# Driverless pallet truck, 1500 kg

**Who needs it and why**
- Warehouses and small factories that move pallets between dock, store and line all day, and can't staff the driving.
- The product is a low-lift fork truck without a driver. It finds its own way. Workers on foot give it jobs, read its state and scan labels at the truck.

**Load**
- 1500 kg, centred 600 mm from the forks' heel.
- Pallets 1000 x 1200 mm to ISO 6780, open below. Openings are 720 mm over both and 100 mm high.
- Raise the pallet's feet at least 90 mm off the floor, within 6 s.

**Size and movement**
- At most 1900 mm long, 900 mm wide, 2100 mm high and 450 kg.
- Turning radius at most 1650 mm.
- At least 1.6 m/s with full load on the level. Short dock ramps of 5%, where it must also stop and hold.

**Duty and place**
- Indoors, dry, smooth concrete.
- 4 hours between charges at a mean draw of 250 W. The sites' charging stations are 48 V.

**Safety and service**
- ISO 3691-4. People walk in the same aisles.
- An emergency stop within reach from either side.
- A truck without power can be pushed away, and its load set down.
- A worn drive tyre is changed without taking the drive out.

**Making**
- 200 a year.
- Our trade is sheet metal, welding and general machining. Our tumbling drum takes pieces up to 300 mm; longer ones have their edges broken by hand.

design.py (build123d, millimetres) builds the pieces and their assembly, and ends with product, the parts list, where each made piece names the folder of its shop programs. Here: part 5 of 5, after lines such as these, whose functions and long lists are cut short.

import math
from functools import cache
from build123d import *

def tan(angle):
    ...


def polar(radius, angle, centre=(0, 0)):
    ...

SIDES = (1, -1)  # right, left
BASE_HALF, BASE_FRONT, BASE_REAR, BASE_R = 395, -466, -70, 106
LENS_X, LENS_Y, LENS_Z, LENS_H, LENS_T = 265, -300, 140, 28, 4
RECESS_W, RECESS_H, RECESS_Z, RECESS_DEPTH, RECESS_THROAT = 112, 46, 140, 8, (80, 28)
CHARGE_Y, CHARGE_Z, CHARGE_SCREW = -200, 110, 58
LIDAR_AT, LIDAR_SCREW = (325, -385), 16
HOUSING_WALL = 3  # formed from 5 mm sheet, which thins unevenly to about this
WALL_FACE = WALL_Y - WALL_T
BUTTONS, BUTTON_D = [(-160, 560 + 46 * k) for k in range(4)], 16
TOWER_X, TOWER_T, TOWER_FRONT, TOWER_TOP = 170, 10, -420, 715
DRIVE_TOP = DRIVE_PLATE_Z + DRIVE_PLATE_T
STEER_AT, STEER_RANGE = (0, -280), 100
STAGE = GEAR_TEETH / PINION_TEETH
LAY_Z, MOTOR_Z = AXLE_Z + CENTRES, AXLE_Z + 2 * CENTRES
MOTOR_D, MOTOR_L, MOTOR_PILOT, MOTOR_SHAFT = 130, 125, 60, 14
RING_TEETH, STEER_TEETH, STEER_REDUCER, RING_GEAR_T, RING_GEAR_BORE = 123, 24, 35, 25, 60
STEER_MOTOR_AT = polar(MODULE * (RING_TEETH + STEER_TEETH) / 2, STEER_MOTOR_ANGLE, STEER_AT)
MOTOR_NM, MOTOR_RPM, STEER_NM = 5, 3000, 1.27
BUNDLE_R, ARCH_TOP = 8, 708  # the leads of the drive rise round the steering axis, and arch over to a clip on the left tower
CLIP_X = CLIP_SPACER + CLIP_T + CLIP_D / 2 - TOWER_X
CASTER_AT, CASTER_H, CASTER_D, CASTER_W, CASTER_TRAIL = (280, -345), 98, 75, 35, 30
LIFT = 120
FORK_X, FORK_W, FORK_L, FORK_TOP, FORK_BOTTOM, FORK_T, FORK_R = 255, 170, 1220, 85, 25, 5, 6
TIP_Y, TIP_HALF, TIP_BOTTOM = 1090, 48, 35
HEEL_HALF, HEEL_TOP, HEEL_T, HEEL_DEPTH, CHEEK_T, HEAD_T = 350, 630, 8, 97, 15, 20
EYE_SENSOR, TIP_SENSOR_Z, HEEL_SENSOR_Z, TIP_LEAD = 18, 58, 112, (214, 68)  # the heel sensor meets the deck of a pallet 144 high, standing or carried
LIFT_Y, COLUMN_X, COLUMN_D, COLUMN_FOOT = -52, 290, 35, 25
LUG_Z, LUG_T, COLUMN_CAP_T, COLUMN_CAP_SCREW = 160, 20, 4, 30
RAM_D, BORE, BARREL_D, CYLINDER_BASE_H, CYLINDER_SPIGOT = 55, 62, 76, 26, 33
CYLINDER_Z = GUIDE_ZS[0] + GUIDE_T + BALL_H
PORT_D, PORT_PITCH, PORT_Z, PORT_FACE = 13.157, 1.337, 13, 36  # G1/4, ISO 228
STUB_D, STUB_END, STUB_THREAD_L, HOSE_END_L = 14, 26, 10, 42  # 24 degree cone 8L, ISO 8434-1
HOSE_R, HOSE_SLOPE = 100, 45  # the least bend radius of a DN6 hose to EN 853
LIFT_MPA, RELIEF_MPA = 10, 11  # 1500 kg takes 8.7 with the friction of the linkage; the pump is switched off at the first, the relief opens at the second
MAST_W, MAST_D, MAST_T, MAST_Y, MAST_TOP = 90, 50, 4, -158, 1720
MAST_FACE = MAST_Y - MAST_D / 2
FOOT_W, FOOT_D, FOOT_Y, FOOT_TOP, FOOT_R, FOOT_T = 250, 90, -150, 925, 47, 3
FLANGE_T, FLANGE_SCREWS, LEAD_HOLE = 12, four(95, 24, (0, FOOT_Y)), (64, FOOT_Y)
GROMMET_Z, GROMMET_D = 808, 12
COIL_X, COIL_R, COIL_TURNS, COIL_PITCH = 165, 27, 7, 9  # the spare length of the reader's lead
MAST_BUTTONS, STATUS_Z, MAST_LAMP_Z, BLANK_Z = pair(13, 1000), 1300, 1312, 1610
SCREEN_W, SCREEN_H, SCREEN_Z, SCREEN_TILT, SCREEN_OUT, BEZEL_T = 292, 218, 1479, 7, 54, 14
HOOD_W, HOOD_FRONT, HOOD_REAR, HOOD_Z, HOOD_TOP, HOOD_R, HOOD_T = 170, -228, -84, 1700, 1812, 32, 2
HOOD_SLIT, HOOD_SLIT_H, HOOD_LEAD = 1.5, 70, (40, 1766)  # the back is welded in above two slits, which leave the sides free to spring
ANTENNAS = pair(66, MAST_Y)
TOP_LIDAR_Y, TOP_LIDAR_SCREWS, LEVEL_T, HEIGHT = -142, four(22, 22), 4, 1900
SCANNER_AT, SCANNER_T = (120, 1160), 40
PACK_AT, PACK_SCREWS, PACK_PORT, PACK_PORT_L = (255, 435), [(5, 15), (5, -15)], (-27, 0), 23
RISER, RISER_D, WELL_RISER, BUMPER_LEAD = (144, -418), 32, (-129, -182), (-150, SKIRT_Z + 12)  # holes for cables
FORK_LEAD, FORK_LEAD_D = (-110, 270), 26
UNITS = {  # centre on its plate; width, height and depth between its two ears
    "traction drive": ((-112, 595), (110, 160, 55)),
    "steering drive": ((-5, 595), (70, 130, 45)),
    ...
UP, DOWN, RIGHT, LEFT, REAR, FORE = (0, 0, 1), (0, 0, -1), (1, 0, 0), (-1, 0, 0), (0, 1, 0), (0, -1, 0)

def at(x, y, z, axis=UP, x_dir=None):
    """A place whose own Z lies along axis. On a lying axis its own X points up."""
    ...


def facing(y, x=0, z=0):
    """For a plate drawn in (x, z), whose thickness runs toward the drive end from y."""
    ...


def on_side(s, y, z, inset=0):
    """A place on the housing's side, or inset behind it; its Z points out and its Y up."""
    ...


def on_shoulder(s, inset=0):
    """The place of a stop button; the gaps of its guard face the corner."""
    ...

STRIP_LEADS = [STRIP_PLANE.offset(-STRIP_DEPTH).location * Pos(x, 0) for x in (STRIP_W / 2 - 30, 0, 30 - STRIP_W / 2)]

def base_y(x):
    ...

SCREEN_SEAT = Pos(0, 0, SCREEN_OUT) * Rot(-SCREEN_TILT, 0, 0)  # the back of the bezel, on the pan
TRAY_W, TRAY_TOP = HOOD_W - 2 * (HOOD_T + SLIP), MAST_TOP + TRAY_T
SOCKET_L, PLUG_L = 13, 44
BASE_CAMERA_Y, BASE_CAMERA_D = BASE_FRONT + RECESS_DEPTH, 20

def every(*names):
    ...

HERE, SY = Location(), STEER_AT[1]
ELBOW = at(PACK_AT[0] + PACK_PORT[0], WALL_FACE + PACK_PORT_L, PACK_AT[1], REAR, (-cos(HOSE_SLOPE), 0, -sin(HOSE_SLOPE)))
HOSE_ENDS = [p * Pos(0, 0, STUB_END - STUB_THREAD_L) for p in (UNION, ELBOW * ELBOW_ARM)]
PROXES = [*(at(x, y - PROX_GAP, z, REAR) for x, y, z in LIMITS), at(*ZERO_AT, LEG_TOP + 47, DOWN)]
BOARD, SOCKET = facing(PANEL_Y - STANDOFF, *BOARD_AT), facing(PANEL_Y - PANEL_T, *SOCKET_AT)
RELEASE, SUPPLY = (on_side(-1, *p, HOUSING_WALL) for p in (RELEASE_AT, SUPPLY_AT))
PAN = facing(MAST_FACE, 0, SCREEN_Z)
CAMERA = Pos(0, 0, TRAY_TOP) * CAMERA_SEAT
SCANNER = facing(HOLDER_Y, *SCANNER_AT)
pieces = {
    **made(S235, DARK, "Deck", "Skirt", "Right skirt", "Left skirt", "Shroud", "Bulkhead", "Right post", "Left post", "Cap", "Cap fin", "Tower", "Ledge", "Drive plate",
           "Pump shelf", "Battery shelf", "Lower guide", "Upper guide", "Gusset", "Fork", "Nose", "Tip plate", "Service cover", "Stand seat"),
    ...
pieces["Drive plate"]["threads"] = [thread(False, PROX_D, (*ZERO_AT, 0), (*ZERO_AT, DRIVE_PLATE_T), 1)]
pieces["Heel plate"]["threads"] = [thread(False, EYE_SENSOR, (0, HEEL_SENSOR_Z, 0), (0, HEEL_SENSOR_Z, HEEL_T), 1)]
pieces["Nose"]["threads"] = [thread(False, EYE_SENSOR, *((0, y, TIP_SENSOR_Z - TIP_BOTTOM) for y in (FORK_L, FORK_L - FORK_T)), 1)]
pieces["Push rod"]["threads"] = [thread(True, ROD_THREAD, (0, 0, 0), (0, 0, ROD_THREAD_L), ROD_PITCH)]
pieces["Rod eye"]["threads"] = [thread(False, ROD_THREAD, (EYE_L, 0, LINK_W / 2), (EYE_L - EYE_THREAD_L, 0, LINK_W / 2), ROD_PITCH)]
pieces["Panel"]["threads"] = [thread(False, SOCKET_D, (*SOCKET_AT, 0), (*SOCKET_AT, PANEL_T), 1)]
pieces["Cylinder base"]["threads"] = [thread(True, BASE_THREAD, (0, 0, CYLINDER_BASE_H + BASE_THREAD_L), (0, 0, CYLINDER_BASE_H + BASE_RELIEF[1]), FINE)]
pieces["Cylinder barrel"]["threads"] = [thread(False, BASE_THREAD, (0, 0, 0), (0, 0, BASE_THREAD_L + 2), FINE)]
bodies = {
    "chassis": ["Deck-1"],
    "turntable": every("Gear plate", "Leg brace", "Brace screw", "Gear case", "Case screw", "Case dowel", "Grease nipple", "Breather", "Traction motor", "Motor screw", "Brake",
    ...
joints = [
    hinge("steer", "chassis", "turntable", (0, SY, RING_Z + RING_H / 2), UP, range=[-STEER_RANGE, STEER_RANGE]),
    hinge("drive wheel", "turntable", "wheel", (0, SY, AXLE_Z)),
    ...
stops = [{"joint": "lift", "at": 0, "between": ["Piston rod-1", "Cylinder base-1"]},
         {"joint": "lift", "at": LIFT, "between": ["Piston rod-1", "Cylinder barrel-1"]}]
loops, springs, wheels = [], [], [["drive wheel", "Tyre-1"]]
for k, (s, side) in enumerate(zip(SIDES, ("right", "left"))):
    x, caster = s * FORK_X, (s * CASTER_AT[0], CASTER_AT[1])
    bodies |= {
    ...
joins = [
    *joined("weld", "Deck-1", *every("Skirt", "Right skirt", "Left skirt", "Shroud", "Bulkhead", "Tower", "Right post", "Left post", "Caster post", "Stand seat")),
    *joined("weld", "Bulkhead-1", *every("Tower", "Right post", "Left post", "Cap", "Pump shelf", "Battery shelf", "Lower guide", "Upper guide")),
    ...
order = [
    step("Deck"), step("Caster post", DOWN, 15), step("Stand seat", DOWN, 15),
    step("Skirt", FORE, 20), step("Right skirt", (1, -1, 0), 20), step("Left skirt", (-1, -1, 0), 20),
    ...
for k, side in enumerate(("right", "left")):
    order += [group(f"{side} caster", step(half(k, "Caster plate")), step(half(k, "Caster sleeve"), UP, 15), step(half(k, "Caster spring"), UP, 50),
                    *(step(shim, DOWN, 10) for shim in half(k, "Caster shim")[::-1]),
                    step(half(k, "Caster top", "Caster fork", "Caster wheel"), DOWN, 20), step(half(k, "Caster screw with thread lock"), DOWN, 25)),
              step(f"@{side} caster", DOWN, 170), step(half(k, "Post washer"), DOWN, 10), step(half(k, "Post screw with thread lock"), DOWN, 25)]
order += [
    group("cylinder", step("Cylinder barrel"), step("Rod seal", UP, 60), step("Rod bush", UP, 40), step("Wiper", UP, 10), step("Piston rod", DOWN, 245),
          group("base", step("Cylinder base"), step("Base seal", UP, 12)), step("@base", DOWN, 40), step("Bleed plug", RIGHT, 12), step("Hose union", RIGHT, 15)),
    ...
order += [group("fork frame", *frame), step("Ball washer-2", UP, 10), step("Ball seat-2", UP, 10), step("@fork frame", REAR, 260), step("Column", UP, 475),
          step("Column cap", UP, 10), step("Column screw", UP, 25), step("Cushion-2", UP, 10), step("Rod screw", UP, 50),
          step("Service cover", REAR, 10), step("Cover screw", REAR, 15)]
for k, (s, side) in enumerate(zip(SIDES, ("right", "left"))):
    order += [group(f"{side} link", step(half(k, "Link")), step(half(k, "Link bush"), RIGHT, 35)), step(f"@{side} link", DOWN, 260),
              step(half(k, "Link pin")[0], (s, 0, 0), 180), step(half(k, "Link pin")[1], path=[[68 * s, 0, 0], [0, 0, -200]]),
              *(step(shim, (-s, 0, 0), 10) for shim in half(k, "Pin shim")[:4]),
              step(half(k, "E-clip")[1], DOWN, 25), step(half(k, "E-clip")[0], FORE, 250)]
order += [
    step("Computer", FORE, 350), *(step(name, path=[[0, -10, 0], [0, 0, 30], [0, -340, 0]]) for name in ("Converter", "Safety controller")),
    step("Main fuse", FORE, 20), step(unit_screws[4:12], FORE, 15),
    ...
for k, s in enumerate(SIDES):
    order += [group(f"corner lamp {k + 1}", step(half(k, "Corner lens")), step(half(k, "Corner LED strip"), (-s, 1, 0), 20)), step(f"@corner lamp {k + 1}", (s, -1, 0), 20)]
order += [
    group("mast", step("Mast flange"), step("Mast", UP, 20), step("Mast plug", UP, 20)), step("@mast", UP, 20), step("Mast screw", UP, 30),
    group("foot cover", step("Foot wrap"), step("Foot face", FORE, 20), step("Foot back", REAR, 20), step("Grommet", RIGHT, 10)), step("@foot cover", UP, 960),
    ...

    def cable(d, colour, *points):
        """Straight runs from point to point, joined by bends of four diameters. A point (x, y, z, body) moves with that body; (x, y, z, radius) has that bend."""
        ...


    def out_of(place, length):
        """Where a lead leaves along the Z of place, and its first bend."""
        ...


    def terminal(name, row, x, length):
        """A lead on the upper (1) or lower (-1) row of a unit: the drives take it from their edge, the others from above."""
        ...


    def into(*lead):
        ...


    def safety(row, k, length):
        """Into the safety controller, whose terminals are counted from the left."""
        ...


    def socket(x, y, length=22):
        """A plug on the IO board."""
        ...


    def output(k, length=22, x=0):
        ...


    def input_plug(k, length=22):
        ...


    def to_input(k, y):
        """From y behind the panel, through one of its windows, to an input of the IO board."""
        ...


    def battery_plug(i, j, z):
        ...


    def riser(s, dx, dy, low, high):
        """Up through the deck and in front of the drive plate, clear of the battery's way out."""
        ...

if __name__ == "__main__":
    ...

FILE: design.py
    def from_charger(dy):
        """Under the deck, between the left caster's springs."""
        return [(-BASE_HALF, CHARGE_Y + dy, CHARGE_Z), (dy - 335, CHARGE_Y + dy, CHARGE_Z), *((dy - CASTER_AT[0], y, LENS_Z) for y in (dy - 285, dy - 400))]

    def from_lidar(s, z, dy, top):
        """Under the shelf and round the front of the tower."""
        x, y = s * (TOWER_X - 12 - dy), TOWER_FRONT - 13 - dy
        return [*out_of(at(s * (LIDAR_AT[0] - 28), LIDAR_AT[1], z, (-s, 0, 0)), 30), (s * (TOWER_X + 50), y, z), (x, y, z), (x, y, top)]

    def from_motor(angle, low):
        """Up through the steering bore, over the arch, and down through the clip."""
        x, y = polar(BUNDLE_R, angle, STEER_AT)
        return [(x, y, MOTOR_BOX, "turntable"), *((end, y, ARCH_TOP + x, x - CLIP_X / 2) for end in (x, CLIP_X - x)), (CLIP_X - x, y, low)]

    def release(angle, length):
        """From the back of the key switch."""
        return out_of(RELEASE * at(*polar(4, angle), -34, DOWN), length)

    def coil():
        """Down beside the mast's foot, and out toward its grommet."""
        corners = [polar(COIL_R * math.sqrt(2), 45 - 90 * k, (COIL_X, FOOT_Y - COIL_R)) for k in range(4 * COIL_TURNS - 1)]
        return [(*p, GROMMET_Z + k * COIL_PITCH / 4, COIL_R) for k, p in enumerate(corners)][::-1]

    def to_plug(angle, length):
        """Into the housing's plug."""
        return out_of(SOCKET * Pos(*polar(3.2, angle), PLUG_L), length)[::-1]

    def from_socket(x, length):
        return out_of(SOCKET * at(x, 0, -14, DOWN), length)

    def down_mast(angle, top, bottom):
        """A lane beside the mast's buttons, which closes in to the bore of the flange."""
        x, y = polar(11.5, angle)
        return [(2.8 * x, MAST_Y + 1.2 * y, top), (2.8 * x, MAST_Y + 1.2 * y, 900), (x, MAST_Y + y, 820), (x, MAST_Y + y, bottom)]

    def port(y, z, length=30):
        """Into the right side of the computer."""
        (x, _), (width, _, _) = UNITS["computer"]
        return out_of(at(x + width / 2, y, z, RIGHT), length)[::-1]

    def on(body, *points):
        return [(*p, body) for p in points]

    def from_fork(lane, *points):
        """From the fork frame, in a slack loop through the bulkhead and up through the drive plate."""
        (x, z), (rx, ry) = FORK_LEAD, WELL_RISER
        return [*on("forks", *points, (70 + lane, -40 + lane, 175 + lane), (30 + lane, -55, 175 + lane)), (x + 30 + lane, -60, z + lane), (x + lane, -85, z + lane),
                (x + lane, -135, z + lane), (rx + lane, ry + lane, 330), (rx + lane, ry + lane, 500)]

    def along_fork(s):
        """On top of the inner rib, through the heel's grommet, behind the crank and through the inner cheek's cope."""
        x, z, (hole_x, hole_z), cope = FORK_X - 71, FORK_TOP - FORK_T - 4, TIP_LEAD, (-HEEL_T - 8, LUG_Z - 8)
        way = [(FORK_X, FORK_L - 40, TIP_SENSOR_Z), (FORK_X, FORK_L - 65, TIP_SENSOR_Z), (x, TIP_Y + 5, z), (x, 100, z), (hole_x - 10, 55, z), (hole_x, 22, hole_z),
               (hole_x, -27, hole_z), (hole_x, cope[0], 118), (hole_x, *cope), (150, *cope)]
        return [(s * x, y, z) for x, y, z in way]

    # Rails: 48 V from the battery, 80 A fuse at the battery, 16 mm2: the main contactor feeds the traction drive (36 A, 90 A for seconds) and the second fuse
    # holder; from there 20 A goes to the steering drive (10 A, 2.5 mm2), and 35 A through the pump contactor to the pump (27 A, 6 mm2). All return by the
    # traction drive's minus stud. A resistor charges the drives before the main contactor closes: it is fed through a 2 A fuse at the battery (0.5 A, 1.5 mm2),
    # and ends behind the 20 A fuse (2.5 mm2).
    # The top button on the post switches the battery on and off; its BMS keeps the charging contacts (60 A, two cores of 16 mm2) dead until a charger answers.
    # Its 10 A auxiliary plug feeds the converter: 24 V 8 A for the computer, the safety controller and the IO board (5 A fuse). The computer gives 5 V to the
    # cameras and the barcode reader, and 24 V to the lidars, the screen and the drives' logic, each in its data cable.
    # Drives: the traction motor (three cores of 10 mm2) and its encoder on the traction drive; the steering motor and its encoder on the steering drive; all on
    # one CAN bus. The brake (1.3 A), the traction motor's second encoder and the steering encoder's second channel are on the safety controller.
    # Rescue: the brake's lead passes the key switch on the left post. In the middle the safety controller works the brake; turned one way the key releases it
    # from the converter, turned the other from a 24 V supply at the socket above, so that a tripped or dead truck can be pushed. Out of the middle, the key's
    # third pole holds the emergency stop. Let go, the key springs back to the middle, and the brake of a tripped or dead truck falls in.
    # With the housing off, the knob on the lowering valve lets the load down without current.
    # IO board outputs: lowering valve, pump contactor, body lamps, mast lamps, status lamp. The plus of the first two passes the safety controller's contacts.
    # Inputs: lift low and high, steering zero, the pack's pressure and thermal switches in series, the pallet sensor, emergency stop, protective stop, four
    # push buttons, one spare.
    # Emergency stop: either stop button or the bumper. The safety controller opens the lift's contacts, so that the pump stops and the lowering valve shuts,
    # drops the main contactor and the drives' safe torque off, and lets the brake fall in. It stays so until the lowest button on the post is pressed, and
    # doesn't reset while the contactor's mirror contact shows it closed.
    # Protective stop: a corner lidar's field, or a tip sensor while the forks lead. The lift's contacts open, the traction drive slows the truck on a watched
    # ramp, and at rest torque goes off and the brake closes; the contactor stays in, and the truck goes on by itself 2 s after the way is clear. The controller
    # picks the fields by speed and steering angle, and allows 0.3 m/s at most with the forks leading (ISO 3691-4); more than that trips the emergency stop.
    # The leads end in keyed plugs and are tied to the plates they pass; other plugs than the housing's, the ties and the sleeve aren't drawn
    MOTOR_BOX, PACK, PORT_HEIGHT = MOTOR_Z + MOTOR_D / 2 + 8, facing(WALL_FACE, *PACK_AT), CYLINDER_Z + PORT_Z
    PUMP_POLES = [out_of(PACK * at(x, 217, 70, REAR), 38) for x in (18, -18)]
    STEER_PLUGS = [at(STEER_MOTOR_AT[0] - 42, STEER_MOTOR_AT[1] + y, DRIVE_TOP + 155, LEFT) for y in (-5, 7)]
    POST_BUTTONS = [out_of(on_side(1, *p, HOUSING_WALL + 26) * Rot(180, 0, 0), 20) for p in BUTTONS]
    STOPS = [out_of(on_shoulder(s, 48) * Rot(180, 0, 0), 40) for s in SIDES]
    cables = [
        # 48 V
        cable(8, "red", *battery_plug(-1, 1, 684), *into("main fuse", -1, -10, 60)),
        cable(8, "red", *terminal("main fuse", 1, -10, 85), (-215, -235, 668), (222, -240, 668), *into("main contactor", -1, 10, 305)),
        cable(8, "red", *terminal("main contactor", 1, -10, 378), (-82, -300, 728), *into("traction drive", 1, 30, 56)),
        cable(8, "red", *terminal("main contactor", 1, 10, 45), *into("fuse", 1, 0, 83)),
        cable(6, "red", *terminal("fuse", -1, 12, 100), *into("pump contactor", 1, 4, 62)),
        cable(6, "red", *terminal("pump contactor", -1, 12, 340), *PUMP_POLES[0][::-1]),
        cable(6, "black", *PUMP_POLES[1], (225, -245, 730), (-134, -275, 738), *into("traction drive", 1, -22, 66)),
        cable(8, "black", *battery_plug(1, -1, 657), *into("traction drive", 1, -40, 47)),
        cable(4, "black", *terminal("traction drive", 1, 45, 28), *into("steering drive", 1, -10, 43)),
        cable(6, "black", *battery_plug(1, 1, 660), (-215, -215, 655), (-145, -215, 640), *into("converter", 1, -30, 64)),
        cable(8, "red", *from_charger(-5), *riser(-1, 4, -6, LENS_Z - 10, 640), (-190, -400, 676), *battery_plug(0, -1, 680)[::-1]),
        cable(8, "black", *from_charger(5), *riser(-1, 4, 5, LENS_Z - 10, 650), (-190, -385, 690), *battery_plug(1, 0, 695)[::-1]),
        cable(4, "red", *terminal("fuse", -1, -14, 176), (160, -407, 488), (100, -410, 470), *into("steering drive", -1, -5, 55)),
        cable(3, "red", *terminal("main fuse", 1, 12, 60), (-210, -215, 672), (200, -222, 676), *into("precharge resistor", -1, 0, 360)),
        cable(4, "red", *terminal("precharge resistor", 1, 0, 50), (300, -360, 356), *into("fuse", -1, -8, 44)),
        # Motors, encoders and brake. The six leads on the steering axis are torsion-rated (180 degrees a metre) and lie in one sleeve. Nothing holds them
        # between the motor's box and the clip: over these 560 or more, the steering's 100 degrees twist them by under 180 a metre.
        cable(7, "orange", *from_motor(330, 487), *into("traction drive", -1, -48, 31)),
        cable(7, "orange", *from_motor(270, 487), *into("traction drive", -1, -36, 31)),
        cable(7, "orange", *from_motor(210, 487), *into("traction drive", -1, -24, 31)),
        cable(6, "green", *from_motor(150, 490), (-64, -318, 490), *into("traction drive", -1, 48, 30)),
        cable(5, "green", *from_motor(90, 500), (-60, -240, 500), *safety(-1, 7, 45)),
        cable(4, "grey", *from_motor(30, 505), (-155, -225, 505), (-155, -224, 662), (-290, -208, 668), *release(0, 30)[::-1]),
        cable(4, "grey", *on("turntable", (-100, SY + 30, MOTOR_Z + 56), *((x, SY + 30, MOTOR_BOX) for x in (-100, -38)), (-22, SY + 15, MOTOR_BOX - 4))),
        cable(8, "orange", *out_of(STEER_PLUGS[0], 34), (34, -300, 580), (30, -305, 484), *into("steering drive", -1, 20, 48)),
        cable(4, "green", *out_of(STEER_PLUGS[1], 50), (20, -212, 590), *safety(1, 8, 26)),
        # 24 V
        cable(5, "grey", *terminal("converter", 1, -12, 44), *into("computer", -1, -47, 34)),
        cable(5, "grey", *terminal("converter", 1, 28, 60), *safety(1, 0, 25)),
        cable(6, "grey", *terminal("converter", -1, 25, 45), (-70, -232, 472), (36, -245, 472), (46, -300, 486), (50, -385, 486), *socket(-47, -14, 34)[::-1]),
        # the brake's key switch: to the safety controller (brake output and interlock), to the converter, and to the socket
        cable(5, "yellow", *release(180, 30), (-290, -168, 703), (-245, -172, 700), (-215, -188, 665), (-115, -184, 670), (-60, -261, 565), (2, -246, 530), *safety(-1, 3, 40)),
        cable(4, "grey", *release(270, 18), (-295, -185, 662), (-200, -197, 645), (-135, -205, 630), *into("converter", 1, -21, 45)),
        cable(3, "grey", *release(90, 16), *out_of(SUPPLY * at(0, 0, -20, DOWN), 30)[::-1]),
        # CAN bus
        cable(4, "purple", *battery_plug(-1, -1, 700), (-240, -280, 725), *into("computer", 1, -60, 40)),
        cable(4, "purple", *terminal("computer", 1, -20, 60), (-100, -320, 724), *into("traction drive", 1, 12, 52)),
        cable(4, "purple", *terminal("traction drive", 1, 20, 20), (-85, -400, 705), (-8, -395, 705), *into("steering drive", 1, 2, 25)),
        cable(4, "purple", *terminal("steering drive", 1, 24, 22), (60, -395, 679), *socket(46, 18, 44)[::-1]),
        # from the safety controller: safe torque off, the contactor's coil and mirror contact, the lift's contacts, and its two states
        cable(4, "yellow", *terminal("traction drive", -1, 2, 38), (-102, -300, 482), *safety(-1, 1, 50)),
        cable(4, "yellow", *terminal("steering drive", -1, -25, 41), (-35, -300, 492), *safety(-1, 2, 60)),
        cable(5, "yellow", *terminal("main contactor", -1, -12, 50), (200, -300, 470), (195, -245, 512), (70, -245, 512), *safety(-1, 9, 40)),
        cable(4, "yellow", *output(0, 26), (77, -374, 490), (72, -290, 490), *safety(-1, 8, 62)),
        cable(3.5, "yellow", *safety(1, 9, 50)[::-1], (113, -276, 623), *to_input(6, -274)),
        cable(3.5, "yellow", *safety(1, 7, 70)[::-1], (85, -275, 620), *to_input(4, -285)),
        # to the safety controller: stop buttons, bumper, reset button, lidar fields and tip sensors
        cable(6, "yellow", *from_socket(-3, 34), (-9, -255, 654), *safety(1, 4, 20)),
        cable(4, "yellow", (BUMPER_LEAD[0], BASE_FRONT, BUMPER_LEAD[1]), (BUMPER_LEAD[0], BASE_FRONT + 40, BUMPER_LEAD[1]), *riser(-1, -7, -4, 110, 468),
              (-108, -330, 468), (-82, -270, 478), (-80, -245, 490), *safety(-1, 0, 35)),
        cable(4, "yellow", *POST_BUTTONS[0], (325, -245, 555), (60, -245, 575), *safety(1, 6, 40)),
        cable(4, "yellow", *from_lidar(1, 244, 0, 480), (140, -320, 485), (60, -262, 535), *safety(1, 5, 62)),
        cable(4, "yellow", *from_lidar(-1, 244, 0, 480), (-160, -258, 480), (-110, -250, 540), *safety(1, 3, 55)),
        cable(4, "grey", *from_fork(-5, *along_fork(1), (125, -45, 160)), (-130, -222, 530), *safety(1, 1, 36)),
        cable(4, "grey", *from_fork(0, *along_fork(-1), (100, -16, 152), (108, -36, 178)), (-125, -232, 560), *safety(1, 2, 46)),
        # the housing's leads hang in loops that let it be drawn off before its plug is undone
        cable(5, "yellow", *STOPS[0], (200, -430, 600), (125, -436, 470), (70, -436, 470), *to_plug(0, 56)),
        cable(5, "yellow", *STOPS[1], (-200, -436, 640), (-100, -440, 470), (-40, -436, 470), *to_plug(120, 56)),
        cable(4, "grey", *out_of(STRIP_LEADS[1] * Rot(180, 0, 0), 24), (11, -420, 455), (45, -420, 467), *to_plug(240, 41)),
        # outputs
        cable(4, "grey", *output(1, 42), (108, -393, 498), (165, -393, 498), (265, -335, 498), *out_of(PACK * at(22, 17, 125, REAR), 40)[::-1]),
        cable(4, "grey", *output(2, 52), (125, -403, 510), (165, -403, 510), (215, -365, 510), (275, -350, 510), *into("pump contactor", -1, -10, 50)),
        cable(3, "grey", *output(3, 20, -3), (112, -366, 485), (97, -318, 488), (60, -300, 640), *from_socket(3, 25)[::-1]),
        *(cable(3, "grey", *output(3, 58, 1.5 + 1.5 * s), *riser(s, -3, -10, LENS_Z + 8, 477)[::-1], (s * 200, -447, LENS_Z), (s * 275, -435, LENS_Z), (s * 282, base_y(282) + 3, LENS_Z))
          for s in SIDES),
        cable(4, "grey", (MAST_W / 2, MAST_Y, MAST_LAMP_Z), (26, MAST_Y, MAST_LAMP_Z), *down_mast(0, 1250, 738), (55, -259, 721),
              (125, -317, 621), (125, -310, 490), (135, -373, 490), *output(4, 22, 2)[::-1]),
        cable(4, "grey", (-MAST_W / 2, MAST_Y, MAST_LAMP_Z), (-26, MAST_Y, MAST_LAMP_Z), *down_mast(180, 1250, 742), (10, -230, 715),
              (60, -280, 660), (115, -318, 600), (115, -318, 482), (130, -381, 482), *output(4, 30, -2)[::-1]),
        cable(4, "grey", (0, MAST_FACE, STATUS_Z), (0, MAST_Y - 9, STATUS_Z), *down_mast(270, 1250, 748), (80, -222, 712),
              (142, -295, 620), (140, -310, 490), (147, -373, 490), *output(5)[::-1]),
        # inputs, and the on-off button
        cable(3.5, "grey", *out_of(PROXES[0] * at(0, 0, -45, DOWN), 25), (310, -222, 738), (190, -226, 740), (78, -250, 725), *to_input(0, -290)),
        cable(3.5, "grey", *out_of(PROXES[1] * at(0, 0, -45, DOWN), 70), (335, -235, 380), (330, -282, 630), (150, -288, 630), (82, -300, 655), *to_input(1, -300)),
        cable(3.5, "grey", *out_of(PROXES[2] * at(0, 0, -45, DOWN), 17), (-78, -408, 494), (40, -408, 500), *input_plug(2, 50)[::-1]),
        cable(3.5, "grey", *out_of(PACK * at(78, 20, 70, RIGHT), 16), (345, -249, 477), (303, -277, 631), (126, -272, 593), *to_input(3, -273)),
        cable(3.5, "grey", *from_fork(5, (0, -40, HEEL_SENSOR_Z), (0, -75, HEEL_SENSOR_Z), (125, -75, HEEL_SENSOR_Z), (115, -50, 195)), (-135, -215, 601), (-60, -255, 690),
              *to_input(5, -261)),
        *(cable(3.5, "grey", *POST_BUTTONS[k], (325, -226 - 6 * k, 648), (160, -226 - 6 * k, 648), *to_input(k + 6, -305)) for k in (1, 2)),
        *(cable(3.5, "grey", (x, MAST_FACE + 26, z), (x, MAST_Y + 15, z), *down_mast(angle, 950, 748), (x + 50, -140, 742 + x / 4), (x + 110, -215, 728), *to_input(k, -255))
          for (x, z), angle, k in zip(MAST_BUTTONS, (64, 116), (11, 10))),
        cable(4, "grey", *POST_BUTTONS[3], (285, -215, 658), (-175, -252, 656), (-250, -282, 700), *battery_plug(0, 0, 712)[::-1]),
        # computer
        cable(6, "blue", *from_lidar(1, 258, -7, 478), (160, -315, 482), (150, -255, 600), (30, -240, 635), *into("computer", -1, 55, 60)),
        cable(6, "blue", *from_lidar(-1, 258, -7, 473), (-164, -243, 473), (-162, -240, 594), *into("computer", -1, -25, 70)),
        cable(5, "black", (55, BASE_CAMERA_Y + 10, RECESS_Z), (90, BASE_CAMERA_Y + 10, RECESS_Z), *riser(1, 4, -3, RECESS_Z, 476), (100, -350, 474), (85, -320, 474),
              (70, -291, 588), (-24, -250, 640), *into("computer", -1, 30, 70)),
        cable(7, "black", (PAN * SCREEN_SEAT * Pos(0, 0, -22)).position, (0, MAST_Y, SCREEN_Z), (0, MAST_Y, 720), (32, -142, 670), *port(-142, 635, 37)),
        cable(6, "black", *out_of(at(50, TOP_LIDAR_Y, HOOD_TOP + LEVEL_T + 15, RIGHT), 30), (HOOD_LEAD[0], -56, 1824), (HOOD_LEAD[0], -56, HOOD_LEAD[1]),
              (HOOD_LEAD[0], -120, HOOD_LEAD[1]), (0, MAST_Y + 7, HOOD_LEAD[1]), (0, MAST_Y + 7, 1690),
              *down_mast(90, 1640, 750), (7, -122, 740), *port(-130, 660, 31)),
        cable(4.5, "black", *out_of(CAMERA * Rot(180, 0, 0), 38), (0, MAST_Y - 3, 1690), *down_mast(318, 1620, 750), (9, -173, 715), *port(-152, 695, 20)),
        *(cable(3, "black", (x, y, TRAY_TOP + 3), (x, y, 1742), (x / 9, y, 1742), (x / 9, y, 1690), *down_mast(angle, 1620, 750), *port(y_port, 715, 18))
          for (x, y), angle, y_port in zip(ANTENNAS, (32, 148), (-136, -146))),
        cable(5, "black", *out_of(SCANNER * at(4, -104, SCANNER_T / 2, FORE), 60), (COIL_X - COIL_R, FOOT_Y + 2, 885), *coil(),
              (*LEAD_HOLE, GROMMET_Z), (*LEAD_HOLE, 735), *port(-119, 700, 50)),
        cable(13, "black", (HOSE_ENDS[1] * Pos(0, 0, HOSE_END_L)).position, (ELBOW.position.X - (PACK_AT[1] - PORT_HEIGHT) / tan(HOSE_SLOPE), LIFT_Y, PORT_HEIGHT, HOSE_R),
              (HOSE_ENDS[0] * Pos(0, 0, HOSE_END_L)).position),
    ]

    RATIO, STEER_RATIO = STAGE ** 2, STEER_REDUCER * RING_TEETH / STEER_TEETH
    RAM_AREA = math.pi * RAM_D ** 2 / 4
    product = {
        "name": "Autonomous pallet truck",
        "yearly": 200,
        "pieces": pieces,
        "bodies": bodies,
        "joins": joins,
        "joints": joints,
        "stops": stops,
        "loops": loops,
        "couples": [
            {"follows": "layshaft", "drive": "drive wheel", "ratio": -STAGE, "between": ["Layshaft-1", "Axle gear-1"]},
            {"follows": "traction rotor", "drive": "layshaft", "ratio": -STAGE, "between": ["Motor pinion-1", "Gear-1"]},
            {"follows": "steering pinion", "drive": "steer", "ratio": -RING_TEETH / STEER_TEETH, "between": ["Steering pinion-1", "Steering gear-1"]},
        ],
        "springs": springs,
        "rolls": {"along": list(REAR), "wheels": wheels, "driven_by": "drive wheel"},
        "drives": [
            {"joint": "drive wheel", "by": ["Traction motor-1", "Traction rotor-1"], "rated": round(0.95 * MOTOR_NM * RATIO), "peak": round(0.95 * 2.5 * MOTOR_NM * RATIO),
             "speed": round(6 * MOTOR_RPM / RATIO), "brake": True},
            {"joint": "steer", "by": ["Steering motor-1", "Steering output-1"], "rated": round(0.9 * STEER_NM * STEER_RATIO), "peak": round(0.9 * 2 * STEER_NM * STEER_RATIO),
             "speed": round(6 * MOTOR_RPM / STEER_RATIO)},
            {"joint": "lift", "by": ["Cylinder barrel-1", "Piston rod-1"], "rated": round(LIFT_MPA * RAM_AREA), "peak": round(RELIEF_MPA * RAM_AREA), "speed": 30,
             "brake": True},
        ],
        "tools": [{"on": "Fork-1", "at": [0, 600, FORK_TOP], "payload_kg": 1500}],
        "carries": [{"on": every("Fork"), "newtons": 14700}],
        # The dowel holes are reamed through both pieces at assembly; the programs ream each piece alone
        "tolerances": {"together": [["Gear plate", "Gear case"], ["Gear plate", "Steering gear"]]},
        "cables": cables,
        "order": order,
        "show": [
            {"move": {"drive wheel": -360}, "seconds": 1},
            {"move": {"lift": LIFT}, "seconds": 1.5},
            {"move": {"drive wheel": 0}, "seconds": 1},
            {"move": {"steer": 90}, "seconds": 1},
            {"move": {"steer": -45}, "seconds": 1.2},
            {"move": {"steer": 0, "lift": 0}, "seconds": 1.3},
        ],
        "spec": {"grams": 392000, "size": [None, None, HEIGHT], "volts": 48, "watts": 250, "run_hours": 4, "loads": [{"in": "Cylinder barrel-1", "bar": 10 * RELIEF_MPA}]},
    }
